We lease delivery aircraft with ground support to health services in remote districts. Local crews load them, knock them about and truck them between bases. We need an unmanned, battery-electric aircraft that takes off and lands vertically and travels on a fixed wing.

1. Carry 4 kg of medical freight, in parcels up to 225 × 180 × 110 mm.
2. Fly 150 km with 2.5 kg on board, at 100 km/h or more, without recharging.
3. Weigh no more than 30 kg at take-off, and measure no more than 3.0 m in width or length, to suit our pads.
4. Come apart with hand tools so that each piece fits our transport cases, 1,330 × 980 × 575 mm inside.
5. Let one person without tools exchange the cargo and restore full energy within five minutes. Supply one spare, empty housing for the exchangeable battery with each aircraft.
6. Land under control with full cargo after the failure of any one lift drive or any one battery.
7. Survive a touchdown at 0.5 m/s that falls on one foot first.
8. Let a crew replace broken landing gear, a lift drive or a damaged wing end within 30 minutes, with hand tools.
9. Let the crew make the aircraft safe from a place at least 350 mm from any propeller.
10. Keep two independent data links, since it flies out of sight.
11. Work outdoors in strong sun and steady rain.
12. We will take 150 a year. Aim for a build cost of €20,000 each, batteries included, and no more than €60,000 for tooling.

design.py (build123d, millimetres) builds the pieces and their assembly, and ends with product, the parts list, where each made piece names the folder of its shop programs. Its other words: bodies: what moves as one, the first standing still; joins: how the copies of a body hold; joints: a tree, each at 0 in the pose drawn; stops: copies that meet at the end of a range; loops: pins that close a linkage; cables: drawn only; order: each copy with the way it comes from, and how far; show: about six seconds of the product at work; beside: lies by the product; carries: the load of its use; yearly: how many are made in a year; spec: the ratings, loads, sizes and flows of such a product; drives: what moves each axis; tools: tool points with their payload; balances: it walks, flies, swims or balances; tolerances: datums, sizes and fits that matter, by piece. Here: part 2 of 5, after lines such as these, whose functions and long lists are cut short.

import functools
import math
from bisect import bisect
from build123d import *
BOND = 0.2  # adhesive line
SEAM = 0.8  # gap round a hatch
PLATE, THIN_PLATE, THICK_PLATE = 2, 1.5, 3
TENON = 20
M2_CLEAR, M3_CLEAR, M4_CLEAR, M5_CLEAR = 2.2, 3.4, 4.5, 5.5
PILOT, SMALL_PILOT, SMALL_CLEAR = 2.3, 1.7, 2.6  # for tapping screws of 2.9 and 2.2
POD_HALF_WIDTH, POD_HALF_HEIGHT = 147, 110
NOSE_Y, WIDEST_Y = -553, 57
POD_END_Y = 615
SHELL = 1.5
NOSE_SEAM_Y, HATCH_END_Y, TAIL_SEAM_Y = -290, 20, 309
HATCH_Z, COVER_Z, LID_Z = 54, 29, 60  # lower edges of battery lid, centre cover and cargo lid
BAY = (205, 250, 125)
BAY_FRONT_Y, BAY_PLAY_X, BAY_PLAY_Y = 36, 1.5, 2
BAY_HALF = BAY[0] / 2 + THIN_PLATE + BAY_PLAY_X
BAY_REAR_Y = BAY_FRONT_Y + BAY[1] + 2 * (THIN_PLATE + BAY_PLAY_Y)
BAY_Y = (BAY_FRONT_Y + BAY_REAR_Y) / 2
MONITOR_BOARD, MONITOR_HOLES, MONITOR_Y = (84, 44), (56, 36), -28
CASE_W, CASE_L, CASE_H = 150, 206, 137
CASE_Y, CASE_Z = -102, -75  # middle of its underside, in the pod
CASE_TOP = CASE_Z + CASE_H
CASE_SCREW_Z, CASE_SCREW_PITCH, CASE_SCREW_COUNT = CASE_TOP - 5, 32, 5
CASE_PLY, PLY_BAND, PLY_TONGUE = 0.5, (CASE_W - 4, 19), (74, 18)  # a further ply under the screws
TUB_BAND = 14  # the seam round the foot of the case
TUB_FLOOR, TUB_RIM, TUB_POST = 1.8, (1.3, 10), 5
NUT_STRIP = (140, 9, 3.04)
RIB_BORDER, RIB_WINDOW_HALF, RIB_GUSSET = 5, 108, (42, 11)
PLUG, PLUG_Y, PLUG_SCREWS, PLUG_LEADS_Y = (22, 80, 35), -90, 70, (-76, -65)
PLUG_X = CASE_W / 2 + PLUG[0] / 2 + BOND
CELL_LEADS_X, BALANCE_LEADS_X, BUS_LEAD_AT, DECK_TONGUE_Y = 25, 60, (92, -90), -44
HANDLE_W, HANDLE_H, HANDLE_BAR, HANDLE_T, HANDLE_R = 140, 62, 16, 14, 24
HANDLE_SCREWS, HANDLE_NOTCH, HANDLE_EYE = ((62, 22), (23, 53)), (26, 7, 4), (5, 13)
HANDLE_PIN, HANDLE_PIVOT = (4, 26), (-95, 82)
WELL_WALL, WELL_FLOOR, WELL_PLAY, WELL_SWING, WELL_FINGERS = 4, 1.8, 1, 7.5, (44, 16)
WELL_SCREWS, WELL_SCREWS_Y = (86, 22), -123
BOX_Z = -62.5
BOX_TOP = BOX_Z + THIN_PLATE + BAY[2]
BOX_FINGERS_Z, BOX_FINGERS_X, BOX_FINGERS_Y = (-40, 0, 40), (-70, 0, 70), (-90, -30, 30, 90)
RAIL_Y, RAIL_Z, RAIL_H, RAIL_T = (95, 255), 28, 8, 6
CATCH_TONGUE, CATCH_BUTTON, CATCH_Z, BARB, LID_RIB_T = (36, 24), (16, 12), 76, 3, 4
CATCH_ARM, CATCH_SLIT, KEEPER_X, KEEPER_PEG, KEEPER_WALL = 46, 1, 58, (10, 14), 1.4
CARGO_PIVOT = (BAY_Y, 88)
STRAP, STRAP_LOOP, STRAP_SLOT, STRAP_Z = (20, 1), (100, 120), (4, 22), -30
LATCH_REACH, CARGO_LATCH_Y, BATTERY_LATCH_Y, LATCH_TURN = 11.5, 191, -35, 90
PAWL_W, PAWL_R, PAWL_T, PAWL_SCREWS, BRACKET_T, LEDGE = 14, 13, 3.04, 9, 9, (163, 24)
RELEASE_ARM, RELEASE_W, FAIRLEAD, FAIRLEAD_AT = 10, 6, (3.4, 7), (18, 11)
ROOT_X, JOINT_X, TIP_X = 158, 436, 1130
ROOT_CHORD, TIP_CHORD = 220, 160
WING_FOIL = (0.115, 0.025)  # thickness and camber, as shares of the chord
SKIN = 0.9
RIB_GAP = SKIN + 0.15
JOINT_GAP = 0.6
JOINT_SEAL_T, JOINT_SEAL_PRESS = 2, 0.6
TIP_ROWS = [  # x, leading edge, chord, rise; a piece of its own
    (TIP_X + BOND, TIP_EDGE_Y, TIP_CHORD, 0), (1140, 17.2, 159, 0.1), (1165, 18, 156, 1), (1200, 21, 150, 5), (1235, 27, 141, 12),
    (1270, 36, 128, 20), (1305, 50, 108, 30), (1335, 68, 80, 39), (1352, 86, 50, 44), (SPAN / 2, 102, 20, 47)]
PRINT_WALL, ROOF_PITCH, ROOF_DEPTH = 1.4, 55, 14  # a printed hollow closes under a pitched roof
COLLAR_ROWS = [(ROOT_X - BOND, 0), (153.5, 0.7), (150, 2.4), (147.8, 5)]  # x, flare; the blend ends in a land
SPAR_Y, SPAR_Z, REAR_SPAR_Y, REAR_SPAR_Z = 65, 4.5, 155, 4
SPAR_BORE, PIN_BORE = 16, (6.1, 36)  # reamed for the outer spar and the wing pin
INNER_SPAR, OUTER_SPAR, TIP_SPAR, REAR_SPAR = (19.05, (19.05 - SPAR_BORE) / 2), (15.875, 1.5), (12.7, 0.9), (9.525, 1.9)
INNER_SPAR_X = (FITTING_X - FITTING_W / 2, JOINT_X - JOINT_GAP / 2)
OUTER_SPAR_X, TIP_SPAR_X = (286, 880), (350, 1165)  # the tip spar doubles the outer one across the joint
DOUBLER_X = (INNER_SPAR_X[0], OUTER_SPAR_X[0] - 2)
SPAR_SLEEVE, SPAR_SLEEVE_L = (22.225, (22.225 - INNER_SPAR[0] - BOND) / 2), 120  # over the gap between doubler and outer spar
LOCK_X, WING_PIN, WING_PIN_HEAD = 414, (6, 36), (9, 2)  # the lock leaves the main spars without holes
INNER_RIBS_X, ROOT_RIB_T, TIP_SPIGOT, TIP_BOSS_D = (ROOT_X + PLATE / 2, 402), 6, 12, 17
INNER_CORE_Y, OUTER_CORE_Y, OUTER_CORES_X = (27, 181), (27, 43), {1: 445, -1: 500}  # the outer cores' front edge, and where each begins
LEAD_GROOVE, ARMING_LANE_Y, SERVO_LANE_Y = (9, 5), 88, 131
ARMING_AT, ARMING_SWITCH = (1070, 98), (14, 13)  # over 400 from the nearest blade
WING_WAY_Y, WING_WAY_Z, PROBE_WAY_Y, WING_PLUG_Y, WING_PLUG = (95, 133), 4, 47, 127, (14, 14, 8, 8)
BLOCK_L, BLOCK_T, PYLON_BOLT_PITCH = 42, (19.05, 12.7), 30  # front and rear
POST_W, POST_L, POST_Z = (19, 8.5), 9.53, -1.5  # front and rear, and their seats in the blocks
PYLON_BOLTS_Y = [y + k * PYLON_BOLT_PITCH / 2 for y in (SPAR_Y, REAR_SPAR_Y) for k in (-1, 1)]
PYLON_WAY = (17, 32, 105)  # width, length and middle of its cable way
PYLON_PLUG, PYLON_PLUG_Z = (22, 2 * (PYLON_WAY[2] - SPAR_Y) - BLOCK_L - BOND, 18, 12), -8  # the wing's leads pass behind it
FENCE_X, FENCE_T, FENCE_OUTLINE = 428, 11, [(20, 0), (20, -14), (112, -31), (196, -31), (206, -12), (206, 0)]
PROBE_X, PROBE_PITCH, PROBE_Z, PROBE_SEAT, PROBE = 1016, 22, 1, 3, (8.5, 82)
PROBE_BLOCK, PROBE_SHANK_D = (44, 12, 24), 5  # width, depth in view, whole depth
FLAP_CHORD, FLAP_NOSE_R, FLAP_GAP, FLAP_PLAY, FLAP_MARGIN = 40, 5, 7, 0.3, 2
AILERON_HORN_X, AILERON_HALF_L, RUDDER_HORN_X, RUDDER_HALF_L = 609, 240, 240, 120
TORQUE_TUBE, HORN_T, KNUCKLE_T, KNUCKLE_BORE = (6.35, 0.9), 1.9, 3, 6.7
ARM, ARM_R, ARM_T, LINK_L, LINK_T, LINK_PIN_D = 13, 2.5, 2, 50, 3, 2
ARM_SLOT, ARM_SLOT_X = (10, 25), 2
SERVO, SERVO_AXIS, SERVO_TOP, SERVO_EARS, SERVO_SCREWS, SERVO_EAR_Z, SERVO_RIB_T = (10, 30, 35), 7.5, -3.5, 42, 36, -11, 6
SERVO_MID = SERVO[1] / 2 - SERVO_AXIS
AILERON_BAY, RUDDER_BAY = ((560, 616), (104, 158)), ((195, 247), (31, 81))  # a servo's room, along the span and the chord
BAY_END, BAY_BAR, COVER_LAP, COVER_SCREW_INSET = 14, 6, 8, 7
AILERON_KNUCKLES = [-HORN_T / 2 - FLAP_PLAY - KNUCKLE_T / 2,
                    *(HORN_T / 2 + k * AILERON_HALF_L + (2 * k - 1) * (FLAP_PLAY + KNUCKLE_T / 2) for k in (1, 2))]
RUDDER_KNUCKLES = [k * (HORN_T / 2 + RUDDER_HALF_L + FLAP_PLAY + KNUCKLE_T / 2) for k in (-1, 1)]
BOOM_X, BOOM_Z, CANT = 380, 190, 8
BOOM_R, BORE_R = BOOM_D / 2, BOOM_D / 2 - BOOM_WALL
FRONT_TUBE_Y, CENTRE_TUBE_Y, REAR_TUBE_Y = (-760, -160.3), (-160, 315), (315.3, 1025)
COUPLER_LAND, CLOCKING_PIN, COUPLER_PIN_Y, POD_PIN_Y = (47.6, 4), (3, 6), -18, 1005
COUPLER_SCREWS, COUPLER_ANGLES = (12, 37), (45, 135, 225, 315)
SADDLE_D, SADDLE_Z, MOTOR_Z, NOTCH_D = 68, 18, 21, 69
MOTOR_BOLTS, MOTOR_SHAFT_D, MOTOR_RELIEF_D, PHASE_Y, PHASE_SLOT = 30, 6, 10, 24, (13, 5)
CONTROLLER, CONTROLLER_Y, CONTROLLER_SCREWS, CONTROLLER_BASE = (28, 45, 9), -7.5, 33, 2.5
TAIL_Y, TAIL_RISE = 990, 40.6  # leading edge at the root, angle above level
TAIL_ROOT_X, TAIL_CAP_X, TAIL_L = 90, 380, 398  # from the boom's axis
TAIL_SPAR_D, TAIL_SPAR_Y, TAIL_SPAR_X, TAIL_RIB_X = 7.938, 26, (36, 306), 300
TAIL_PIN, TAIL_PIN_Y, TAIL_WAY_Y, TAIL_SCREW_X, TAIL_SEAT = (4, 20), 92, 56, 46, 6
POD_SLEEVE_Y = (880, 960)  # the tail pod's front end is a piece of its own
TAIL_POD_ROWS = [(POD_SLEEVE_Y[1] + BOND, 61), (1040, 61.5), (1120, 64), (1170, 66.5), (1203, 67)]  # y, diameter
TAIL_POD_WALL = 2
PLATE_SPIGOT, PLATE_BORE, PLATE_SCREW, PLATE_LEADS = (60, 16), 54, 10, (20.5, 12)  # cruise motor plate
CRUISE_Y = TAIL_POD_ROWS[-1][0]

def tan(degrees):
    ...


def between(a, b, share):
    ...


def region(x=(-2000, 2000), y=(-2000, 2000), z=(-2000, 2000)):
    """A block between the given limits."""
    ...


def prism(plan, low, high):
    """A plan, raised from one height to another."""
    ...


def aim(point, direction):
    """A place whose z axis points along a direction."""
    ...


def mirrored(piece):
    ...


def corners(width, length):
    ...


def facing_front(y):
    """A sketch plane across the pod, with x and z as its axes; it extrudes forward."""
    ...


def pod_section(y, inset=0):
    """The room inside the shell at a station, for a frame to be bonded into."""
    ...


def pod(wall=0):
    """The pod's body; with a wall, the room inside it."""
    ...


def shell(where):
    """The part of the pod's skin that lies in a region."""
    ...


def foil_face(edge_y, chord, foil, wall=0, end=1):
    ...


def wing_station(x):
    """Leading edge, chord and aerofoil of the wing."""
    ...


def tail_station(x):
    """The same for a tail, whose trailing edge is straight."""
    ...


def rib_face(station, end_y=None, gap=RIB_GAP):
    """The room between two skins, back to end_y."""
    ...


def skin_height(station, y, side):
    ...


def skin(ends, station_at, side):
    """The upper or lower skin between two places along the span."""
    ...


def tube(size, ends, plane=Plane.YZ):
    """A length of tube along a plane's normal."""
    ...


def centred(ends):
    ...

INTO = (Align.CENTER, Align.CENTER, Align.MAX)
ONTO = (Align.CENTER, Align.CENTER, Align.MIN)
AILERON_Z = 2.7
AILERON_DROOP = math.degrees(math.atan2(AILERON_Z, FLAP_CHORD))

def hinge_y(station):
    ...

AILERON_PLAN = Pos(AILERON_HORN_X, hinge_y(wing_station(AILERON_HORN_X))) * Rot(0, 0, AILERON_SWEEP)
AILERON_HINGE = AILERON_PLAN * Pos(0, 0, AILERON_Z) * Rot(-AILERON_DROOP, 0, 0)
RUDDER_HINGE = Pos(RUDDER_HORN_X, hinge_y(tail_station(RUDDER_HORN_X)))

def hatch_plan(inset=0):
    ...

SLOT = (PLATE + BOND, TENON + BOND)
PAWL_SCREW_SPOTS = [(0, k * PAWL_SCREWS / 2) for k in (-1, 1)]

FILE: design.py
def make_pawl():
    """A servo swings it over the rail of the cargo box, or over the ledge of the battery's deck. Without power, a cord on its side arm pulls it open."""
    with BuildPart() as pawl:
        with BuildSketch() as outline:
            Circle(PAWL_R)
            Rectangle(PAWL_W, 2 * PAWL_R, align=(Align.CENTER, Align.MIN), mode=Mode.INTERSECT)
            fillet(outline.vertices().filter_by(lambda v: v.Y > 1 and abs(v.X) > 1), 2)
            Circle(PAWL_W / 2)
            with Locations((RELEASE_ARM / 2, 0)):
                SlotCenterToCenter(RELEASE_ARM, RELEASE_W)
            with Locations(*PAWL_SCREW_SPOTS, (RELEASE_ARM, 0)):
                Circle(M2_CLEAR / 2, mode=Mode.SUBTRACT)
        extrude(amount=PAWL_T)
    return pawl.part


# ---------------------------------------------------------------- battery case
CASE_SCREWS_X = [(k - CASE_SCREW_COUNT // 2) * CASE_SCREW_PITCH for k in range(CASE_SCREW_COUNT)]
CASE_INSIDE = (CASE_W - 2 * THIN_PLATE, CASE_L - 2 * THIN_PLATE)
RIBS_Y = [CASE_Y + k * (CASE_INSIDE[1] - THIN_PLATE) / 2 for k in (-1, 1)]
DECK_TOP = CASE_TOP + PLATE
DECK_TENONS = 4 * TENON
WELL_SCREW_SPOTS = [(x, WELL_SCREWS_Y + y) for x, y in corners(*WELL_SCREWS)]
PLUG_SCREW_SPOTS = [(PLUG_X, PLUG_Y + k * PLUG_SCREWS / 2) for k in (-1, 1)]


def make_case_tub():
    """The floor, whose band lies flush under the walls. They are bonded to a rim and to corner posts."""
    width, length, top = CASE_INSIDE[0] - BOND, CASE_INSIDE[1] - BOND, TUB_BAND + TUB_RIM[1]
    with BuildPart() as tub:
        Box(CASE_W, CASE_L, TUB_BAND - BOND, align=ONTO)
        Box(width, length, top, align=ONTO)
        with Locations((0, 0, TUB_FLOOR)):
            Box(width - 2 * TUB_RIM[0], length - 2 * TUB_RIM[0], top, align=ONTO, mode=Mode.SUBTRACT)
        with Locations(*corners(width - 3 * TUB_POST, length - TUB_POST)):
            Box(3 * TUB_POST, TUB_POST, CASE_H - 12, align=ONTO)
    return tub.part


def make_case_side():
    with BuildPart() as side:
        with BuildSketch(Plane.YZ):
            with Locations((0, TUB_BAND)):
                Rectangle(CASE_INSIDE[1], CASE_H - TUB_BAND, align=(Align.CENTER, Align.MIN))
        extrude(amount=THIN_PLATE / 2, both=True)
    return side.part


def make_case_end():
    with BuildPart() as end:
        with BuildSketch(Plane.XZ):
            with Locations((0, TUB_BAND)):
                Rectangle(CASE_W, CASE_H - TUB_BAND, align=(Align.CENTER, Align.MIN))
            with Locations(*[(x, CASE_SCREW_Z - CASE_Z) for x in CASE_SCREWS_X]):
                Circle(M3_CLEAR / 2, mode=Mode.SUBTRACT)
        extrude(amount=THIN_PLATE / 2, both=True)
    return end.part


def make_case_ply():
    """Bonded to the outside of an end, where the case hangs on its screws."""
    (width, band), (tongue, drop) = PLY_BAND, PLY_TONGUE
    side = [(tongue / 2 - drop, -band - drop), (tongue / 2, -band), (width / 2, -band), (width / 2, 0)]
    with BuildPart() as ply:
        with BuildSketch(Plane.XZ):
            Polygon(*side, *[(-x, z) for x, z in side[::-1]], align=None)
            with Locations(*[(x, CASE_SCREW_Z - CASE_TOP) for x in CASE_SCREWS_X]):
                Circle(M3_CLEAR / 2, mode=Mode.SUBTRACT)
        extrude(amount=CASE_PLY / 2, both=True)
    return ply.part


def make_nut_strip():
    with BuildPart() as strip:
        with BuildSketch(Plane.XZ):
            RectangleRounded(*NUT_STRIP[:2], 2)
            with Locations(*[(x, 0) for x in CASE_SCREWS_X]):
                Circle(3 / 2, mode=Mode.SUBTRACT)  # M3
        extrude(amount=NUT_STRIP[2] / 2, both=True)
    return strip.part


def arch(y, low, inset=0):
    """The room under a lid at a station, above a height."""
    with BuildSketch() as room:
        add(pod_section(y, inset))
        with Locations((0, low)):
            Rectangle(4 * POD_HALF_WIDTH, POD_HALF_HEIGHT, align=(Align.CENTER, Align.MIN), mode=Mode.INTERSECT)
    return room.sketch


def lid_panel(y, width):
    """Carries the lid; its tongue is screwed inside the end of the case."""
    with BuildPart() as panel:
        with BuildSketch(Plane.XZ):
            add(arch(y - THIN_PLATE / 2, CASE_TOP))
            Rectangle(width, 2 * POD_HALF_HEIGHT, mode=Mode.INTERSECT)
            with Locations((0, CASE_SCREW_Z)):
                Rectangle(CASE_INSIDE[0] - 1, 2 * (CASE_TOP - CASE_SCREW_Z) + 0.4)
            with Locations(*[(x, CASE_SCREW_Z) for x in CASE_SCREWS_X]):
                Circle(M3_CLEAR / 2, mode=Mode.SUBTRACT)
            with Locations((0, CASE_TOP + PLATE / 2)), GridLocations(DECK_TENONS, 0, 2, 1):
                Rectangle(*SLOT[::-1], mode=Mode.SUBTRACT)
        extrude(amount=THIN_PLATE / 2, both=True)
    return panel.part


def make_front_panel():
    """Its ends stop short of the hatch's flange."""
    return lid_panel(RIBS_Y[0], CASE_W + 44)


def make_rear_panel():
    return lid_panel(RIBS_Y[1], 2 * POD_HALF_WIDTH)


def make_lid_frame():
    """The pale border round the rear panel, with a gusset at each side of the case."""
    y = RIBS_Y[1] + THIN_PLATE / 2
    with BuildSketch() as window:
        add(arch(y, CASE_TOP + 3, RIB_BORDER))
        Rectangle(2 * RIB_WINDOW_HALF, 2 * POD_HALF_HEIGHT, mode=Mode.INTERSECT)
    with BuildPart() as frame:
        with BuildSketch(Plane.XZ):
            add(arch(y, CASE_TOP + BOND))
            for k in (-1, 1):
                side = CASE_W / 2 + BOND
                gusset = [(k * side, CASE_TOP + 1), (k * side, CASE_TOP - RIB_GUSSET[1]), (k * (side + RIB_GUSSET[0]), CASE_TOP - 2), (k * (side + RIB_GUSSET[0]), CASE_TOP + 1)]
                Polygon(*gusset[::k], align=None)
            add(window.sketch, mode=Mode.SUBTRACT)
        extrude(amount=-THICK_PLATE)
    return frame.part


def make_case_deck():
    """Closes the case under the lid, and carries the plug and the handle's well; the latches bear on its ledges."""
    front = PLUG_Y - PLUG[1] / 2
    with BuildPart() as deck:
        with BuildSketch():
            with Locations((0, CASE_Y)):
                Rectangle(CASE_W, RIBS_Y[1] - RIBS_Y[0] - THIN_PLATE)
                with GridLocations(DECK_TENONS, 0, 2, 1):
                    Rectangle(TENON, CASE_INSIDE[1])
            with Locations((0, front)):
                RectangleRounded(PLUG_X + PLUG[0] / 2, DECK_TONGUE_Y - front, 3, align=(Align.MIN, Align.MIN))
            with Locations((0, BATTERY_LATCH_Y)):
                RectangleRounded(*LEDGE, 3)
            with Locations(*PLUG_SCREW_SPOTS, *WELL_SCREW_SPOTS):
                Circle(M3_CLEAR / 2, mode=Mode.SUBTRACT)
            with Locations(*[(x, sum(PLUG_LEADS_Y) / 2) for x in (PLUG_X, CELL_LEADS_X)]):
                SlotOverall(23, 12, rotation=90, mode=Mode.SUBTRACT)
            with Locations((-BALANCE_LEADS_X, MONITOR_Y), BUS_LEAD_AT):
                Circle(2.5, mode=Mode.SUBTRACT)
        extrude(amount=PLATE)
    return deck.part


def handle_plan(pivot_y, more=0):
    """The recess in which a handle lies, with room for fingers behind its bar."""
    back, front = HANDLE_T / 2 + 0.3, HANDLE_H + WELL_PLAY
    with BuildSketch() as plan:
        with Locations((0, pivot_y + back)):
            Rectangle(HANDLE_W + 2 * WELL_PLAY, back + front, align=(Align.CENTER, Align.MAX))
            fillet(plan.vertices().group_by(Axis.Y)[0], HANDLE_R + WELL_PLAY)
            Rectangle(HANDLE_W - 2 * (HANDLE_BAR + WELL_PLAY), back + HANDLE_H - HANDLE_BAR - WELL_SWING, align=(Align.CENTER, Align.MAX), mode=Mode.SUBTRACT)
        inner = plan.vertices().filter_by(lambda v: abs(v.Y - pivot_y + HANDLE_H - HANDLE_BAR - WELL_SWING) < 0.01)
        fillet(inner, HANDLE_R - HANDLE_BAR - WELL_PLAY)
        with Locations((0, pivot_y - HANDLE_H + HANDLE_BAR)):
            RectangleRounded(WELL_FINGERS[0], 2 * WELL_FINGERS[1], 6)
        fillet(plan.vertices().group_by(Axis.Y)[-1], 1.6)
        if more:
            offset(amount=more)
    return plan.sketch


def well(pivot, floor):
    """The trough under a lid in which the handle pivots and stows."""
    y, z = pivot
    with BuildPart() as trough:
        add(prism(handle_plan(y, WELL_WALL - 1.6), floor, 200))
        with Locations((0, y, floor)), GridLocations(HANDLE_W - HANDLE_BAR, 0, 2, 1):
            Box(HANDLE_BAR + 2 * (WELL_PLAY + WELL_WALL), HANDLE_T, 200, align=ONTO)
        add(pod(SHELL + BOND / 2), mode=Mode.INTERSECT)
        add(prism(handle_plan(y), floor + WELL_FLOOR, 200), mode=Mode.SUBTRACT)
        with Locations((0, y - HANDLE_H + HANDLE_BAR / 2, floor)), GridLocations(HANDLE_W / 2 + 6, 0, 2, 1):  # rests
            Box(4, HANDLE_BAR + 4, z - HANDLE_T / 2 - floor, align=ONTO)
        with Locations(aim((0, y, z), (1, 0, 0))):
            Cylinder(HANDLE_PIN[0] / 2, 2 * HANDLE_W, mode=Mode.SUBTRACT)
    return trough.part


def make_battery_well():
    with BuildPart() as trough:
        add(well(HANDLE_PIVOT, DECK_TOP))
        with Locations(*[(x, y, DECK_TOP) for x, y in WELL_SCREW_SPOTS]):
            Box(17, 8, 10, align=ONTO)
            Cylinder(PILOT / 2, 8.6, align=ONTO, mode=Mode.SUBTRACT)
    return trough.part


def make_battery_lid():
    with BuildPart() as lid:
        add(shell(prism(hatch_plan(SEAM), HATCH_Z + SEAM, 200) & region(y=(NOSE_Y, HATCH_END_Y - BOND))))
        extrude(handle_plan(HANDLE_PIVOT[0]), amount=200, mode=Mode.SUBTRACT)
    return lid.part


HANDLE_SCREW_SPOTS = [(k * x, z) for x, z in HANDLE_SCREWS for k in (-1, 1)]
HANDLE_SEAT = HANDLE_T / 2 - 2.1


def handle_half(side):
    """The two halves are screwed together round the pivot pins, and grip them."""
    with BuildPart() as half:
        with BuildSketch(Plane.XZ.offset(-side * BOND / 2)) as outline:
            Rectangle(HANDLE_W, HANDLE_H, align=(Align.CENTER, Align.MIN))
            fillet(outline.vertices().group_by(Axis.Y)[-1], HANDLE_R)
            Rectangle(HANDLE_W - 2 * HANDLE_BAR, HANDLE_H - HANDLE_BAR, align=(Align.CENTER, Align.MIN), mode=Mode.SUBTRACT)
            fillet(outline.vertices().filter_by(lambda v: abs(v.Y - HANDLE_H + HANDLE_BAR) < 0.01), HANDLE_R - HANDLE_BAR)
        extrude(amount=-side * (HANDLE_T - BOND) / 2)
        outer = half.faces().sort_by(Axis.Y)[-1 if side > 0 else 0]
        fillet(outer.edges().filter_by(lambda e: e.center().Z > 1), 2.5)
        for k in (-1, 1):
            with Locations(aim((k * (HANDLE_W - HANDLE_BAR) / 2, 0, 0), (1, 0, 0))):
                Cylinder(HANDLE_T / 2 - 0.05, HANDLE_BAR - 0.1)
                Cylinder(HANDLE_PIN[0] / 2, HANDLE_BAR, mode=Mode.SUBTRACT)
        split(bisect_by=Plane.XZ.offset(-side * BOND / 2), keep=Keep.BOTTOM if side > 0 else Keep.TOP)
        with Locations(*[aim((x, side * HANDLE_T / 2, z), (0, side, 0)) for x, z in HANDLE_SCREW_SPOTS]):
            if side > 0:
                CounterBoreHole(SMALL_CLEAR / 2, 5 / 2, HANDLE_T / 2 - HANDLE_SEAT)
            else:
                Hole(SMALL_PILOT / 2)
        if side > 0:
            with Locations(*[aim((k * HANDLE_SCREWS[0][0], HANDLE_T / 2, HANDLE_EYE[1]), (0, 1, 0)) for k in (-1, 1)]):
                Hole(HANDLE_EYE[0] / 2, HANDLE_NOTCH[2])
            with Locations((0, HANDLE_T / 2, HANDLE_H)):  # for a finger nail
                Box(HANDLE_NOTCH[0], 2 * HANDLE_NOTCH[2], 2 * HANDLE_NOTCH[1], mode=Mode.SUBTRACT)
    return half.part


def make_handle_face():
    return handle_half(1)


def make_handle_back():
    return handle_half(-1)


# ---------------------------------------------------------------- cargo box
BOX_MID_Z = (BOX_Z + BOX_TOP) / 2
LID_RIBS_Y = [BAY_Y + k * (BAY[1] - LID_RIB_T - BOND) / 2 for k in (-1, 1)]


def make_box_floor():
    with BuildPart() as floor:
        with BuildSketch():
            Rectangle(*BAY[:2])
            with Locations(*[(x, 0) for x in BOX_FINGERS_X]):
                Rectangle(TENON, BAY[1] + 2 * THIN_PLATE)
            with Locations(*[(0, y) for y in BOX_FINGERS_Y]):
                Rectangle(BAY[0] + 2 * THIN_PLATE, TENON)
        extrude(amount=THIN_PLATE)
    return floor.part


def make_box_side():
    with BuildPart() as side:
        with BuildSketch(Plane.YZ):
            with Locations((0, BOX_MID_Z)):
                Rectangle(BAY[1] + 2 * THIN_PLATE, BOX_TOP - BOX_Z)
            with Locations(*[(y, BOX_Z) for y in BOX_FINGERS_Y]):
                Rectangle(TENON + BOND, 2 * THIN_PLATE, mode=Mode.SUBTRACT)
            with Locations(*[(k * (BAY[1] / 2 + THIN_PLATE), z) for k in (-1, 1) for z in BOX_FINGERS_Z]):
                Rectangle(2 * THIN_PLATE, TENON + BOND, mode=Mode.SUBTRACT)
        extrude(amount=THIN_PLATE / 2, both=True)
    return side.part


def make_box_end():
    """The lid's button springs into the window of its tongue; the two pegs enter the lid's keepers, so that the cargo cannot bow it outward."""
    with BuildPart() as end:
        with BuildSketch(Plane.XZ):
            with Locations((0, BOX_MID_Z)):
                Rectangle(BAY[0], BOX_TOP - BOX_Z)
            with Locations(*[(0, z) for z in BOX_FINGERS_Z]):
                Rectangle(BAY[0] + 2 * THIN_PLATE, TENON)
            with Locations((0, BOX_TOP)):
                RectangleRounded(CATCH_TONGUE[0], 2 * CATCH_TONGUE[1], 6)
                with GridLocations(2 * KEEPER_X, 0, 2, 1):
                    RectangleRounded(KEEPER_PEG[0], 2 * KEEPER_PEG[1], 3)
            with Locations((0, CATCH_Z)):
                Rectangle(CATCH_BUTTON[0] + 1, CATCH_BUTTON[1] + 2 * BOND, mode=Mode.SUBTRACT)
            with Locations(*[(x, BOX_Z) for x in BOX_FINGERS_X]):
                Rectangle(TENON + BOND, 2 * THIN_PLATE, mode=Mode.SUBTRACT)
            with Locations((0, STRAP_Z)), GridLocations(STRAP_LOOP[0] - 2 * STRAP[1], 0, 2, 1):
                RectangleRounded(*STRAP_SLOT, 1, mode=Mode.SUBTRACT)
        extrude(amount=THIN_PLATE / 2, both=True)
    return end.part


def make_cargo_strap():
    """Threaded through the front end of the box, to which it draws a short parcel, so that none can lie aft of the middle."""
    with BuildPart() as strap:
        with BuildSketch():
            RectangleRounded(*STRAP_LOOP, 1.5 * STRAP[1], align=(Align.CENTER, Align.MIN))
            offset(amount=-STRAP[1], mode=Mode.SUBTRACT)
        extrude(amount=STRAP[0] / 2, both=True)
    return strap.part


def make_box_rail():
    """Lies in the notch of the bay's wall; the latch swings over it."""
    with BuildPart() as rail:
        with BuildSketch(Plane.YZ):
            RectangleRounded(RAIL_Y[1] - RAIL_Y[0], RAIL_H, 1.5, align=(Align.CENTER, Align.MIN))
        extrude(amount=RAIL_T / 2, both=True)
    return rail.part


def cargo_rib(y, outward):
    """Carries the lid. The button on its spring arm is pressed in by a finger to take the lid off; in the bay the frames cover it."""
    face, (width, height) = outward * LID_RIB_T / 2, CATCH_BUTTON
    low, high, crest = CATCH_Z - height / 2, CATCH_Z + height / 2, face + outward * BARB
    button = [(face, low), (crest, high - 4), (crest, high), (face, high)]
    slot, inward = THIN_PLATE + 2 * BOND, Align.MIN if outward > 0 else Align.MAX
    with BuildPart() as rib:
        with BuildSketch(Plane.XZ):
            add(arch(y + face, BOX_TOP))
            Rectangle(BAY[0] + 2 * THIN_PLATE, 2 * POD_HALF_HEIGHT, mode=Mode.INTERSECT)
            with Locations((-width / 2 - CATCH_SLIT, CATCH_Z)):
                Rectangle(CATCH_ARM + width / 2 + CATCH_SLIT, height + 2 * CATCH_SLIT, align=(Align.MIN, Align.CENTER), mode=Mode.SUBTRACT)
            with Locations((-width / 2, CATCH_Z)):
                Rectangle(CATCH_ARM + width, height, align=(Align.MIN, Align.CENTER))
        extrude(amount=LID_RIB_T / 2, both=True)
        with BuildSketch(Plane.YZ):
            Polygon(*button[::outward], align=None)
        extrude(amount=width / 2, both=True)
        with Locations(*[(k * KEEPER_X, face, BOX_TOP + 1) for k in (-1, 1)]):
            Box(KEEPER_PEG[0] + 8, slot + KEEPER_WALL, KEEPER_PEG[1] - 4, align=(Align.CENTER, inward, Align.MIN))
            Box(KEEPER_PEG[0] + 3 * BOND, slot, KEEPER_PEG[1], align=(Align.CENTER, inward, Align.MIN), mode=Mode.SUBTRACT)
    return rib.part


def make_front_cargo_rib():
    return cargo_rib(LID_RIBS_Y[0], -1)


def make_rear_cargo_rib():
    return cargo_rib(LID_RIBS_Y[1], 1)


def make_cargo_lid():
    with BuildPart() as lid:
        add(shell(region(y=(BAY_FRONT_Y + SEAM, BAY_REAR_Y - SEAM), z=(LID_Z + SEAM, 200))))
        extrude(handle_plan(CARGO_PIVOT[0]), amount=200, mode=Mode.SUBTRACT)
    return lid.part

def make_cargo_well():
    return well(CARGO_PIVOT, CARGO_PIVOT[1] - HANDLE_T + 3)


# ---------------------------------------------------------------- wing
ROOT_STATION = wing_station(ROOT_X)
INNER_SKIN_X = (ROOT_X, JOINT_X - JOINT_GAP / 2)
OUTER_SKIN_X = (JOINT_X + JOINT_GAP / 2, TIP_X)
PROBE_STATION = wing_station(PROBE_X)


def pylon_room(play):
    """The plan of a pylon's four posts, and of the plug between the second and the third."""
    with BuildSketch() as plan:
        for k, y in enumerate(PYLON_BOLTS_Y):
            with Locations((0, y)):
                RectangleRounded(POST_W[k // 2] + 2 * play, POST_L + 2 * play, 1.7 * play)
        with Locations((0, PYLON_WAY[2])):
            RectangleRounded(PYLON_PLUG[2] + 2 * play, PYLON_PLUG[1] + 2 * play, 1.7 * play)
        with Locations((0, PYLON_BOLTS_Y[1])):
            Rectangle(PYLON_PLUG[2] + 2 * play, PYLON_BOLT_PITCH, align=(Align.CENTER, Align.MIN))
    return plan.sketch


def inner_skin_plan():
    """Openings in the inner wing's underside: the boom's posts and plug, and the wing's lock screw."""
    with BuildSketch() as plan:
        with Locations((BOOM_X, 0)):
            add(pylon_room(1))
        with Locations((LOCK_X, REAR_SPAR_Y)):
            Circle(3.5)
    return plan.sketch


def flap_plan(hinge, knuckles, arm_slot):
    """The recess for a control surface and, on the side of the linkage, the slot for its servo's arm."""
    with BuildSketch() as plan:
        with Locations(hinge):
            with Locations(((knuckles[0] + knuckles[-1]) / 2, -FLAP_GAP)):
                RectangleRounded(knuckles[-1] - knuckles[0] + KNUCKLE_T + 2 * FLAP_MARGIN, 2 * FLAP_CHORD, FLAP_MARGIN, align=(Align.CENTER, Align.MIN))
            if arm_slot:
                with Locations((ARM_SLOT_X, -LINK_L)):
                    RectangleRounded(*ARM_SLOT, 2)
    return plan.sketch


def probe_plan(inset=0):
    with BuildSketch() as plan:
        with Locations((PROBE_X, PROBE_STATION[0])):
            RectangleRounded(PROBE_BLOCK[0] - 2 * inset, 2 * (PROBE_BLOCK[1] - inset), 2)
    return plan.sketch


def cover_limits(bay):
    (inner, outer), chordwise = bay
    return (inner - COVER_LAP, outer + COVER_LAP), chordwise


def plan_between(x, y, radius, more=0):
    with BuildSketch() as plan:
        with Locations((sum(x) / 2, sum(y) / 2)):
            RectangleRounded(x[1] - x[0] + 2 * more, y[1] - y[0] + 2 * more, radius)
    return plan.sketch


def cover_plan(bay):
    """The opening through which a servo is changed."""
    return plan_between(*cover_limits(bay), 1.7, SEAM)


def arming_plan(more=0.5):
    with BuildSketch() as plan:
        with Locations(ARMING_AT):
            Circle(ARMING_SWITCH[0] / 2 + more)
    return plan.sketch


def on_skin(station_at, x, y, side):
    """A place on a skin, square to it."""
    station = station_at(x)
    slope = skin_height(station, y + 0.5, side) - skin_height(station, y - 0.5, side)
    return aim((x, y, skin_height(station, y, side) + side * 0.05), (0, -side * slope, side))


def make_inner_upper_skin():
    return skin(centred(INNER_SKIN_X), wing_station, 1)


def make_left_inner_lower_skin():
    with BuildPart() as sheet:
        add(skin(INNER_SKIN_X, wing_station, -1))
        extrude(inner_skin_plan(), amount=-30, mode=Mode.SUBTRACT)
    return sheet.part


def make_right_inner_lower_skin():
    return mirrored(make_left_inner_lower_skin())


@functools.cache
def outer_skin(side):
    with BuildPart() as sheet:
        add(skin(OUTER_SKIN_X, wing_station, side))
        extrude(flap_plan(AILERON_PLAN, AILERON_KNUCKLES, side > 0), amount=30, both=True, mode=Mode.SUBTRACT)
        extrude(probe_plan(), amount=30, both=True, mode=Mode.SUBTRACT)
        if side < 0:
            extrude(cover_plan(AILERON_BAY), amount=-30, mode=Mode.SUBTRACT)
    return sheet.part


def make_left_outer_upper_skin():
    with BuildPart() as sheet:
        add(outer_skin(1))
        extrude(arming_plan(), amount=30, mode=Mode.SUBTRACT)
    return sheet.part


def make_left_outer_lower_skin():
    return outer_skin(-1)


def make_right_outer_upper_skin():
    return mirrored(outer_skin(1))


def make_right_outer_lower_skin():
    return mirrored(outer_skin(-1))


@functools.cache
def make_left_wing_tip():
    """Its spigot is bonded between the skins, and its boss round the end of the spar."""
    with BuildPart() as hollow:
        for x, edge_y, chord, rise in [(TIP_X + ROOT_RIB_T, *TIP_ROWS[0][1:]), *TIP_ROWS[2:7]]:
            with BuildSketch(Plane.YZ.offset(x)), Locations((0, rise)):
                add(foil_face(edge_y + 2, chord - 2, WING_FOIL, PRINT_WALL + 0.2, 0.84))
        loft()
        split(bisect_by=Plane(origin=(x - ROOF_DEPTH, 0, rise), z_dir=(1, 0, tan(ROOF_PITCH))), keep=Keep.BOTTOM)
        with Locations(aim((TIP_SPAR_X[1] - 3, SPAR_Y, SPAR_Z), (1, 0, 0))):
            Box(3 * TIP_BOSS_D, TIP_BOSS_D, 100, align=INTO, mode=Mode.SUBTRACT)
    with BuildPart() as tip:
        for x, edge_y, chord, rise in TIP_ROWS:
            with BuildSketch(Plane.YZ.offset(x)), Locations((0, rise)):
                add(foil_face(edge_y, chord, WING_FOIL))
        loft()
        add(hollow.part, mode=Mode.SUBTRACT)
        with BuildSketch(Plane.YZ.offset(TIP_X + BOND)):
            add(rib_face(wing_station(TIP_X)))
        extrude(amount=-TIP_SPIGOT - BOND)
        with Locations(aim((TIP_SPAR_X[1] + 1, SPAR_Y, SPAR_Z), (1, 0, 0))):
            Cylinder(TIP_SPAR[0] / 2 + BOND, 100, align=INTO, mode=Mode.SUBTRACT)
    return tip.part


def make_right_wing_tip():
    return mirrored(make_left_wing_tip())


def wing_ways():
    """Both spars and the cable way, as they pass the root of the wing."""
    with BuildSketch() as ways:
        for (d, _), spot in ((INNER_SPAR, (SPAR_Y, SPAR_Z)), (REAR_SPAR, (REAR_SPAR_Y, REAR_SPAR_Z))):
            with Locations(spot):
                Circle((d + BOND) / 2)
        with Locations((sum(WING_WAY_Y) / 2, WING_WAY_Z)):
            SlotOverall(WING_WAY_Y[1] - WING_WAY_Y[0], 11)
    return ways.sketch


@functools.cache
def make_left_root_collar():
    """The blend between pod and wing."""
    edge_y, chord, foil = ROOT_STATION
    with BuildPart() as collar:
        for x, flare in COLLAR_ROWS:
            with BuildSketch(Plane.YZ.offset(x)):
                add(foil_face(edge_y, chord + flare, foil, -flare))
        loft()
        extrude(collar.faces().sort_by(Axis.X)[0], amount=12)
        add(region(y=(edge_y + chord - 0.5, POD_END_Y)), mode=Mode.SUBTRACT)
        add(pod(-BOND), mode=Mode.SUBTRACT)
        with BuildSketch(Plane.YZ):
            add(wing_ways())
        extrude(amount=ROOT_X, mode=Mode.SUBTRACT)
    return collar.part


def make_right_root_collar():
    return mirrored(make_left_root_collar())


def make_inner_spar():
    return tube(INNER_SPAR, INNER_SPAR_X)


def make_outer_spar():
    """Its root slides into the inner spar, on a dry film over the anodising."""
    return tube(OUTER_SPAR, OUTER_SPAR_X)


def make_spar_doubler():
    """Bonded into the root of the inner spar."""
    return tube(OUTER_SPAR, centred(DOUBLER_X))


def make_spar_sleeve():
    """Bonded round the inner spar, where neither doubler nor outer spar backs it. It lies in the middle of the cores, which are open round it."""
    return tube(SPAR_SLEEVE, centred((0, SPAR_SLEEVE_L)))


def make_tip_spar():
    return tube(TIP_SPAR, centred(TIP_SPAR_X))


REAR_SPAR_X = (BAY_HALF + PLATE + 1, INNER_SPAR_X[1])


def make_rear_spar():
    """The wing pin slides into its outer end, where the lock screw holds it."""
    with BuildPart() as spar:
        add(tube(REAR_SPAR, REAR_SPAR_X))
        with Locations(aim((REAR_SPAR_X[1], 0, 0), (1, 0, 0))):
            Hole(PIN_BORE[0] / 2, PIN_BORE[1])
        with Locations((LOCK_X, 0, 0)):
            Cylinder(M3_CLEAR / 2, REAR_SPAR[0], align=INTO, mode=Mode.SUBTRACT)
    return spar.part


WING_PIN_X = OUTER_SKIN_X[0] + ROOT_RIB_T


def make_wing_pin():
    """Its head lies behind the panel's root rib. It is bonded with the panel on the wing and the lock screw in, which clocks it."""
    with BuildPart() as pin:
        with BuildSketch(Plane.YZ):
            Circle(WING_PIN[0] / 2)
        extrude(amount=-WING_PIN[1])
        chamfer(pin.edges().group_by(Axis.X)[0], 0.8)
        with BuildSketch(Plane.YZ):
            Circle(WING_PIN_HEAD[0] / 2)
        extrude(amount=WING_PIN_HEAD[1])
        with Locations((LOCK_X - WING_PIN_X, 0, 0)):
            Cylinder(3 / 2, 2 * WING_PIN[0], mode=Mode.SUBTRACT)  # M3
    return pin.part


def rib(station, thickness, spar, end_y=None, rounds=(), slots=(), windows=()):
    """A flat rib round a spar (diameter, y, z), with round holes (diameter, y, z), slots and windows (length, height, y, z)."""
    with BuildPart() as plate:
        with BuildSketch(Plane.YZ):
            add(rib_face(station, end_y))
            for d, y, z in (spar, *rounds):
                with Locations((y, z)):
                    Circle((d + BOND) / 2, mode=Mode.SUBTRACT)
            for length, height, y, z in slots:
                with Locations((y, z)):
                    SlotOverall(length, height, mode=Mode.SUBTRACT)
            for length, height, y, z in windows:
                with Locations((y, z)):
                    Rectangle(length + BOND, height + BOND, mode=Mode.SUBTRACT)
        extrude(amount=thickness / 2, both=True)
    return plate.part


WING_PLUG_WINDOW = (*WING_PLUG[1:3], WING_PLUG_Y, WING_WAY_Z)


def make_inner_rib():
    with BuildPart() as plate:
        with BuildSketch(Plane.YZ):
            add(rib_face(ROOT_STATION))
            add(wing_ways(), mode=Mode.SUBTRACT)
        extrude(amount=PLATE / 2, both=True)
    return plate.part


JOINT_RIB_X = OUTER_SKIN_X[0] + JOINT_SEAL_PRESS - JOINT_SEAL_T  # its outer face


def joint_plate(thickness):
    return rib(ROOT_STATION, thickness, (INNER_SPAR[0], SPAR_Y, SPAR_Z), rounds=[(REAR_SPAR[0], REAR_SPAR_Y, REAR_SPAR_Z)], windows=[WING_PLUG_WINDOW])


def make_joint_rib():
    return joint_plate(PLATE)


def make_joint_seal():
    """Stuck to the joint rib and squeezed by the outer panel, it keeps rain from the spars' mouths and the plug."""
    return joint_plate(JOINT_SEAL_T)


def make_panel_root_rib():
    return rib(wing_station(OUTER_SKIN_X[0] + ROOT_RIB_T), ROOT_RIB_T, (OUTER_SPAR[0], SPAR_Y, SPAR_Z), rounds=[(WING_PIN[0], REAR_SPAR_Y, REAR_SPAR_Z)],
               slots=[(24, 10, 38, 3), (26, 12, 94, 5)], windows=[WING_PLUG_WINDOW])


TIP_RIB_X = TIP_X - TIP_SPIGOT - (PLATE + BOND) / 2


def make_tip_rib():
    return rib(wing_station(TIP_RIB_X + PLATE / 2), PLATE, (TIP_SPAR[0], SPAR_Y, SPAR_Z))


def wing_room(station_at, ends):
    """The room between two skins."""
    return Solid.make_loft([(Plane.YZ.offset(x) * rib_face(station_at(x))).outer_wire() for x in ends], ruled=True)


def core(ends, outline, channels, side):
    """The upper or lower half of a foam core. Bonded to skin and spars, it keeps the skin from buckling and hands its lift to the spars.
    Its flat face lies on the main spar's axis, with channels (x limits, y limits, depth) for spars and leads."""
    flat = SPAR_Z + side * BOND / 2
    with BuildPart() as half:
        add(wing_room(wing_station, (ends[0] - 1, ends[1] + 1)))
        add(prism(outline, flat, flat + side * 30), mode=Mode.INTERSECT)
        for x, y, depth in channels:
            add(prism(plan_between(x, y, CORE_CORNER_R), flat - side, flat + side * depth), mode=Mode.SUBTRACT)
    return half.part


def lane(y, width):
    return y - width / 2, y + width / 2


CORE_CORNER_R, RUN_OUT = 3.2, 8
INNER_CORE_X = (INNER_RIBS_X[0] + PLATE / 2 + BOND, BOOM_X - BLOCK_T[0] / 2 - BOND)


def inner_core_cuts(side):
    """Ends, outline and channels, about the middle of its length."""
    ends = centred(INNER_CORE_X)
    through = (ends[0] - RUN_OUT, ends[1] + RUN_OUT)
    with BuildSketch() as outline:
        with Locations((0, sum(INNER_CORE_Y) / 2)):
            Rectangle(ends[1] - ends[0], INNER_CORE_Y[1] - INNER_CORE_Y[0])
    return ends, outline.sketch, [(through, lane(SPAR_Y, INNER_SPAR[0] + BOND), INNER_SPAR[0] / 2), (through, WING_WAY_Y, 5.5 + side * (WING_WAY_Z - SPAR_Z)),
                                  (centred((-CORE_CORNER_R, SPAR_SLEEVE_L + CORE_CORNER_R)), lane(SPAR_Y, SPAR_SLEEVE[0] + BOND), 30),
                                  (through, lane(REAR_SPAR_Y, REAR_SPAR[0] + BOND), REAR_SPAR[0] / 2 + side * (REAR_SPAR_Z - SPAR_Z))]


def outer_core_cuts(side):
    ends = (OUTER_CORES_X[side], TIP_RIB_X - PLATE / 2 - BOND)
    start, (bay_x, bay_y), (groove, depth) = ends[0] - RUN_OUT, AILERON_BAY, LEAD_GROOVE
    rear = [(x, hinge_y(wing_station(x)) + STRIP_Y - PLATE) for x in ends]
    with BuildSketch() as outline:
        Polygon(*zip(ends, OUTER_CORE_Y), *rear[::-1], align=None)
        add(plan_between((bay_x[0] - BAY_END, bay_x[1] + BAY_END), (bay_y[0] - BAY_BAR, ROOT_CHORD), CORE_CORNER_R, 1.2), mode=Mode.SUBTRACT)
        add(arming_plan(2), mode=Mode.SUBTRACT)
    channels = [((start, OUTER_SPAR_X[1] + RUN_OUT / 2), lane(SPAR_Y, OUTER_SPAR[0] + BOND), OUTER_SPAR[0] / 2),
                ((OUTER_SPAR_X[1] - RUN_OUT, ends[1] + RUN_OUT), lane(SPAR_Y, TIP_SPAR[0] + BOND), TIP_SPAR[0] / 2)]
    if side > 0:
        return ends, outline.sketch, [*channels, ((start, ends[0] + 4 * RUN_OUT), lane(WING_PLUG_Y, WING_PLUG[1] + 4), depth)]
    probes = lane(PROBE_X, PROBE_BLOCK[0])
    return ends, outline.sketch, [*channels, ((start, PROBE_X), lane(PROBE_WAY_Y, groove), depth), (probes, (OUTER_CORE_Y[0], PROBE_WAY_Y + groove / 2), depth),
                                  ((start, ARMING_AT[0] + RUN_OUT), lane(ARMING_LANE_Y, groove), depth), ((start, bay_x[0]), lane(SERVO_LANE_Y, groove), depth)]


def make_inner_upper_core():
    return core(*inner_core_cuts(1), 1)


def make_inner_lower_core():
    return core(*inner_core_cuts(-1), -1)


@functools.cache
def make_left_outer_upper_core():
    return core(*outer_core_cuts(1), 1)


@functools.cache
def make_left_outer_lower_core():
    return core(*outer_core_cuts(-1), -1)


def make_right_outer_upper_core():
    return mirrored(make_left_outer_upper_core())


def make_right_outer_lower_core():
    return mirrored(make_left_outer_lower_core())


def spar_block(spar, y, z, thickness):
    """Bonded round a spar and between the skins. Two of the boom's bolts go into it, and draw a post each against a flat seat."""
    with BuildPart() as block:
        with BuildSketch(Plane.YZ):
            add(rib_face(ROOT_STATION))
            with Locations((y, z)):
                Rectangle(BLOCK_L, BLOCK_L, mode=Mode.INTERSECT)
                Circle(round(spar[0] + 0.15, 1) / 2, mode=Mode.SUBTRACT)
            with Locations((y, POST_Z)), GridLocations(PYLON_BOLT_PITCH + POST_L, 0, 2, 1):
                Rectangle(2 * (POST_L + 1.5 * BOND), BLOCK_L, align=(Align.CENTER, Align.MAX), mode=Mode.SUBTRACT)
        extrude(amount=thickness / 2, both=True)
        with Locations((0, y)), GridLocations(0, PYLON_BOLT_PITCH, 1, 2):
            Cylinder(5 / 2, BLOCK_L, mode=Mode.SUBTRACT)  # M5
    return block.part


def make_front_block():
    return spar_block(INNER_SPAR, SPAR_Y, SPAR_Z, BLOCK_T[0])


def make_rear_block():
    return spar_block(REAR_SPAR, REAR_SPAR_Y, REAR_SPAR_Z, BLOCK_T[1])


def wing_prism(gap):
    """The inner wing's outside, for the pieces that lie against it."""
    return Solid.extrude(Plane.YZ.offset(-50) * foil_face(*ROOT_STATION, -gap), (100, 0, 0))


def make_joint_fence():
    """The blade under the wing's joint."""
    with BuildPart() as fence:
        with BuildSketch(Plane.YZ) as outline:
            Polygon(*FENCE_OUTLINE, align=None)
            fillet(outline.vertices().filter_by(lambda v: v.Y < -1), 5)
        extrude(amount=FENCE_T / 2, both=True)
        chamfer(fence.edges().filter_by(lambda e: abs(e.center().X) > 1 and e.center().Z < -1), 1)
        add(wing_prism(BOND / 2), mode=Mode.SUBTRACT)
    return fence.part


def make_probe_block():
    """A piece of the leading edge that holds two air-data probes."""
    edge_y = PROBE_STATION[0]
    with BuildPart() as block:
        with BuildSketch(Plane.YZ):
            add(foil_face(*PROBE_STATION))
        extrude(amount=PROBE_BLOCK[0], both=True)
        add(prism(probe_plan(0.3), -20, 20).moved(Pos(-PROBE_X, 0)), mode=Mode.INTERSECT)
        with BuildSketch(Plane.YZ):
            add(rib_face(PROBE_STATION, gap=RIB_GAP + 0.1))
            with Locations((edge_y + PROBE_BLOCK[2], 0)):
                Rectangle(PROBE_BLOCK[2] - 2 * PROBE_SEAT, 40, align=(Align.MAX, Align.CENTER), mode=Mode.INTERSECT)
        extrude(amount=PROBE_BLOCK[0] / 2 - 2.5, both=True)
        with Locations(facing_front(edge_y + PROBE_SEAT)), Locations((0, PROBE_Z)), GridLocations(PROBE_PITCH, 0, 2, 1):
            Box(PROBE[0] + 2 * BOND, 20, 10, align=ONTO, mode=Mode.SUBTRACT)
            Cylinder(PROBE_SHANK_D / 2 + BOND / 2, 4 * PROBE_BLOCK[2], mode=Mode.SUBTRACT)
    return block.part


# ---------------------------------------------------------------- control surfaces
def flap_section():
    with BuildSketch() as section:
        Circle(FLAP_NOSE_R)
        Polygon((0, -FLAP_NOSE_R), (FLAP_CHORD, -SKIN), (FLAP_CHORD, SKIN), (0, FLAP_NOSE_R), align=None)
    return section.sketch


def flap(length):
    with BuildPart() as surface:
        with BuildSketch(Plane.YZ):
            add(flap_section())
            Circle((TORQUE_TUBE[0] + 1.5 * BOND) / 2, mode=Mode.SUBTRACT)
            Polygon((5, -3.1), (28, -0.7), (28, 0.7), (5, 3.1), align=None, mode=Mode.SUBTRACT)
        extrude(amount=length / 2, both=True)
    return surface.part


def make_aileron_half():
    return flap(AILERON_HALF_L)


def make_ruddervator_half():
    return flap(RUDDER_HALF_L)


def make_horn():
    with BuildPart() as horn:
        with BuildSketch(Plane.YZ):
            add(flap_section())
            with Locations((0, ARM / 2)):
                SlotCenterToCenter(ARM, 2 * ARM_R + 1, rotation=90)
            Circle((TORQUE_TUBE[0] + BOND) / 2, mode=Mode.SUBTRACT)
            with Locations((0, ARM)):
                Circle(LINK_PIN_D / 2, mode=Mode.SUBTRACT)
        extrude(amount=HORN_T / 2, both=True)
    return horn.part


KNUCKLE_TENON = 4
STRIP_Y = -FLAP_GAP - 0.3 - PLATE / 2


def make_knuckle():
    """The fixed eye of a hinge; its tenon is bonded into the hinge strip."""
    with BuildPart() as knuckle:
        with BuildSketch(Plane.YZ):
            add(flap_section())
            Rectangle(-STRIP_Y - PLATE / 2, KNUCKLE_TENON + 3, align=(Align.MAX, Align.CENTER))
            Rectangle(-STRIP_Y + PLATE / 2, KNUCKLE_TENON, align=(Align.MAX, Align.CENTER))
            Circle(KNUCKLE_BORE / 2, mode=Mode.SUBTRACT)
        extrude(amount=KNUCKLE_T / 2, both=True)
    return knuckle.part


def torque_ends(knuckles):
    return knuckles[0] - KNUCKLE_T / 2, knuckles[-1] + KNUCKLE_T / 2


def make_aileron_tube():
    return tube(TORQUE_TUBE, centred(torque_ends(AILERON_KNUCKLES)))


def make_rudder_tube():
    return tube(TORQUE_TUBE, centred(torque_ends(RUDDER_KNUCKLES)))


def hinge_strip(hinge, station_at, knuckles):
    """Closes the skins ahead of a control surface. It is drawn along y, and turned to lie along the hinge."""
    outline = []
    for u, side in ((knuckles[0] - 6, -1), (knuckles[-1] + 6, -1), (knuckles[-1] + 6, 1), (knuckles[0] - 6, 1)):
        spot = (hinge * Pos(u, STRIP_Y + PLATE / 2)).position
        outline.append((u, skin_height(station_at(spot.X), spot.Y, side) - side * RIB_GAP - spot.Z))
    with BuildPart() as strip:
        with BuildSketch(Plane.YZ):
            Polygon(*outline, align=None)
            with Locations(*[(u, 0) for u in knuckles]):
                Rectangle(KNUCKLE_T + BOND, KNUCKLE_TENON + BOND, mode=Mode.SUBTRACT)
        extrude(amount=PLATE / 2, both=True)
    return strip.part


def make_aileron_strip():
    return hinge_strip(AILERON_HINGE, wing_station, AILERON_KNUCKLES)


def make_rudder_strip():
    return hinge_strip(RUDDER_HINGE, tail_station, RUDDER_KNUCKLES)


SERVO_RIB_X = SERVO_EAR_Z - SERVO_RIB_T / 2


def servo_rib(station, hinge_z, droop):
    """Stands on the servo's cover, with a window for the servo; drawn about the hinge."""
    middle = SERVO_MID - LINK_L
    with BuildPart() as frame:
        with BuildSketch(Plane.YZ):
            add(Rot(0, 0, droop) * Pos(-hinge_y(station), -hinge_z) * rib_face(station, hinge_y(station) + middle + SERVO_EARS / 2 + 3, SKIN + BOND / 2))
            with Locations((middle - SERVO_EARS / 2 - 2.5, 0)):
                Rectangle(200, 50, align=(Align.MIN, Align.CENTER), mode=Mode.INTERSECT)
            with Locations((middle, 0)):
                Rectangle(SERVO[1] + 0.5, SERVO[0] + 0.4, mode=Mode.SUBTRACT)
                with GridLocations(SERVO_SCREWS, 0, 2, 1):
                    Circle(SMALL_PILOT / 2, mode=Mode.SUBTRACT)
        extrude(amount=SERVO_RIB_T / 2, both=True)
    return frame.part


def make_aileron_servo_rib():
    return servo_rib(wing_station((AILERON_PLAN * Pos(SERVO_RIB_X, -LINK_L)).position.X), AILERON_Z, AILERON_DROOP)


def make_rudder_servo_rib():
    return servo_rib(tail_station(RUDDER_HORN_X + SERVO_EAR_Z), 0, 0)


def cover_spots(station_at, bay, side):
    (inner, outer), (front, rear) = bay
    return [on_skin(station_at, x, y, side) for x in (inner - COVER_LAP / 2, outer + COVER_LAP / 2) for y in (front + COVER_SCREW_INSET, rear - COVER_SCREW_INSET)]


def servo_cover(station_at, bay, side):
    """A piece of the lower skin that comes off with the servo on it."""
    ends, chordwise = cover_limits(bay)
    with BuildPart() as cover:
        add(skin(ends, station_at, side))
        add(region(y=chordwise), mode=Mode.INTERSECT)
        with Locations(*cover_spots(station_at, bay, side)):
            Cylinder(SMALL_CLEAR / 2, 4 * SKIN, mode=Mode.SUBTRACT)
    return cover.part


def servo_frame(station_at, bay, bar, sides, lead):
    """Bonded between the skins at both ends of a servo's room, with a bar ahead of it (-1) or behind it (1); takes the cover's screws."""
    (inner, outer), (front, rear) = bay
    ends = (inner - BAY_END, outer + BAY_END)
    with BuildPart() as frame:
        add(wing_room(station_at, ends))
        add(region(y=(front, rear + BAY_BAR) if bar > 0 else (front - BAY_BAR, rear)), mode=Mode.INTERSECT)
        add(region((inner, outer), (front - 1, rear) if bar > 0 else (front, rear + 1)), mode=Mode.SUBTRACT)
        with Locations(aim((inner, *lead), (1, 0, 0))):
            Hole(4, BAY_END)
        with Locations(*[spot for side in sides for spot in cover_spots(station_at, bay, side)]):
            Hole(SMALL_PILOT / 2, 8.5)
    return frame.part


@functools.cache
def make_left_aileron_cover():
    return servo_cover(wing_station, AILERON_BAY, -1)


def make_right_aileron_cover():
    return mirrored(make_left_aileron_cover())


@functools.cache
def make_left_aileron_frame():
    return servo_frame(wing_station, AILERON_BAY, -1, [-1], (SERVO_LANE_Y, WING_WAY_Z))


def make_right_aileron_frame():
    return mirrored(make_left_aileron_frame())


def make_left_tail_cover():
    return servo_cover(tail_station, RUDDER_BAY, 1)


def make_right_tail_cover():
    return servo_cover(tail_station, RUDDER_BAY, -1)


def make_tail_frame():
    return servo_frame(tail_station, RUDDER_BAY, 1, [1, -1], (TAIL_WAY_Y, 0))


# ---------------------------------------------------------------- tails
TAIL_SKIN_X = (TAIL_ROOT_X + JOINT_GAP / 2, TAIL_CAP_X)


def tail_skin(side, arm_slot):
    with BuildPart() as sheet:
        add(skin(TAIL_SKIN_X, tail_station, side))
        extrude(flap_plan(RUDDER_HINGE, RUDDER_KNUCKLES, arm_slot), amount=30, both=True, mode=Mode.SUBTRACT)
        if not arm_slot:
            extrude(cover_plan(RUDDER_BAY), amount=30, both=True, mode=Mode.SUBTRACT)
    return sheet.part


def make_left_tail_upper_skin():
    return tail_skin(-1, True)


def make_left_tail_lower_skin():
    return tail_skin(1, False)


def make_right_tail_upper_skin():
    return tail_skin(1, True)


def make_right_tail_lower_skin():
    return tail_skin(-1, False)


def make_tail_cap():
    edge_y, chord, (thickness, _) = tail_station(TAIL_CAP_X)
    with BuildPart() as cap:
        for angle in (0, 25, 45, 62, 75):
            full = math.cos(math.radians(angle))
            x = between(TAIL_CAP_X + BOND, TAIL_L, math.sin(math.radians(angle)) / math.sin(math.radians(75)))
            with BuildSketch(Plane.YZ.offset(x)):
                add(foil_face(edge_y + 18 * (1 - full), chord - 26 * (1 - full), (thickness * (1 + 2 * full) / 3, 0)))
        loft()
        with BuildSketch(Plane.YZ.offset(TAIL_CAP_X + BOND)):
            add(rib_face(tail_station(TAIL_CAP_X), hinge_y(tail_station(TAIL_CAP_X))))
        extrude(amount=-6)
    return cap.part


def make_tail_spar():
    """A rod, which one screw holds in the tail pod."""
    with BuildPart() as spar:
        with BuildSketch(Plane.YZ.offset(TAIL_SPAR_X[0])):
            Circle(TAIL_SPAR_D / 2)
        extrude(amount=TAIL_SPAR_X[1] - TAIL_SPAR_X[0])
        with Locations((TAIL_SCREW_X, 0, 0)):
            Cylinder(3 / 2, 2 * TAIL_SPAR_D, mode=Mode.SUBTRACT)  # M3
    return spar.part


def make_tail_root_rib():
    return rib(tail_station(TAIL_SKIN_X[0] + ROOT_RIB_T), ROOT_RIB_T, (TAIL_SPAR_D, TAIL_SPAR_Y, 0), rounds=[(TAIL_PIN[0], TAIL_PIN_Y, 0)], windows=[(*WING_PLUG[1:3], TAIL_WAY_Y, 0)])


def make_tail_rib():
    station = tail_station(TAIL_RIB_X + PLATE / 2)
    return rib(station, PLATE, (TAIL_SPAR_D, TAIL_SPAR_Y, 0), hinge_y(station) - FLAP_GAP - PLATE - 1, slots=[(36, 7, TAIL_WAY_Y + 2, 0)])


PLATE_SCREW_SPOTS = [Rot(0, angle, 0) * Pos(0, CRUISE_Y - PLATE_SCREW - TAIL_Y, PLATE_SPIGOT[0] / 2 + 3) for angle in COUPLER_ANGLES]
PIN_HOLE = CLOCKING_PIN[0] + 0.1
POD_PIN_SPOT = aim((-TAIL_POD_ROWS[0][1] / 2, POD_PIN_Y - TAIL_Y, 0), (-1, 0, 0))


def make_tail_pod():
    """Bonded over the end of the boom, where a pin sets the tail's angle. Its stub takes the tail, and its rear end the cruise motor."""
    outside = [(d / 2, y - TAIL_Y) for y, d in TAIL_POD_ROWS]
    front, rear, stop = outside[0][1], outside[-1][1], REAR_TUBE_Y[1] - TAIL_Y
    seat, register = BOOM_R + BOND / 2, PLATE_SPIGOT[0] / 2 + BOND / 2
    room = [(0, front), (seat + 0.4, front), (seat, front + 1), (seat, stop), (BORE_R, stop + 1), (seat, stop + 12), (outside[2][0] - TAIL_POD_WALL, outside[2][1]),
            (register, rear - PLATE_SPIGOT[1] - 20), (register, rear), (0, rear)]
    with BuildPart() as body:
        with BuildSketch():
            Polygon(*outside, (0, rear), (0, front), align=None)
        revolve(axis=Axis.Y)
        with BuildSketch(Plane.YZ):
            add(foil_face(*tail_station(TAIL_ROOT_X)))
        extrude(amount=TAIL_ROOT_X - JOINT_GAP / 2)
        with BuildSketch():
            Polygon(*room, align=None)
        revolve(axis=Axis.Y, mode=Mode.SUBTRACT)
        with BuildSketch(Plane.YZ.offset(TAIL_ROOT_X)):
            with Locations((TAIL_SPAR_Y, 0)):
                Circle(TAIL_SPAR_D / 2 + 0.15)
        extrude(amount=TAIL_SPAR_X[0] - TAIL_ROOT_X, mode=Mode.SUBTRACT)
        with Locations(aim((TAIL_ROOT_X, TAIL_PIN_Y, 0), (1, 0, 0))):
            Hole(TAIL_PIN[0] / 2 + 0.1, TAIL_PIN[1])
        with BuildSketch(Plane.YZ):
            with Locations((TAIL_WAY_Y, 0)):
                Rectangle(WING_PLUG[1] + 0.3, WING_PLUG[2] + 0.3)
        extrude(amount=TAIL_ROOT_X, mode=Mode.SUBTRACT)
        with Locations((TAIL_SCREW_X, TAIL_SPAR_Y, 0)):
            Cylinder(M3_CLEAR / 2, 40, mode=Mode.SUBTRACT)
        with Locations(*[aim((TAIL_SCREW_X, TAIL_SPAR_Y, k * TAIL_SEAT), (0, 0, k)) for k in (-1, 1)]):
            Cylinder(6.4 / 2, 10, align=ONTO, mode=Mode.SUBTRACT)
        with Locations(*PLATE_SCREW_SPOTS):
            Cylinder(M3_CLEAR / 2, 8, mode=Mode.SUBTRACT)
            Cylinder(6.4 / 2, 4, align=ONTO, mode=Mode.SUBTRACT)
        with Locations(POD_PIN_SPOT):
            Cylinder(PIN_HOLE / 2, 8, mode=Mode.SUBTRACT)
    return body.part


def make_pod_sleeve():
    length, seat = POD_SLEEVE_Y[1] - POD_SLEEVE_Y[0], BOOM_R + BOND / 2
    with BuildPart() as sleeve:
        with BuildSketch():
            Polygon((seat, 0), (seat + 1.2, 0), (TAIL_POD_ROWS[0][1] / 2, length), (seat, length), align=None)
        revolve(axis=Axis.Y)
    return sleeve.part


MOTOR_BOLT_SPOTS = [(x / math.sqrt(2), y / math.sqrt(2)) for x, y in corners(MOTOR_BOLTS, MOTOR_BOLTS)]
MOUNT_T = MOTOR_Z - SADDLE_Z
CONTROLLER_HOLES = [Pos(0, k * CONTROLLER_SCREWS / 2) for k in (-1, 1)]
LIFT_CONTROLLER = Pos(0, CONTROLLER_Y, SADDLE_Z) * Rot(180, 0, 0)  # on the saddle
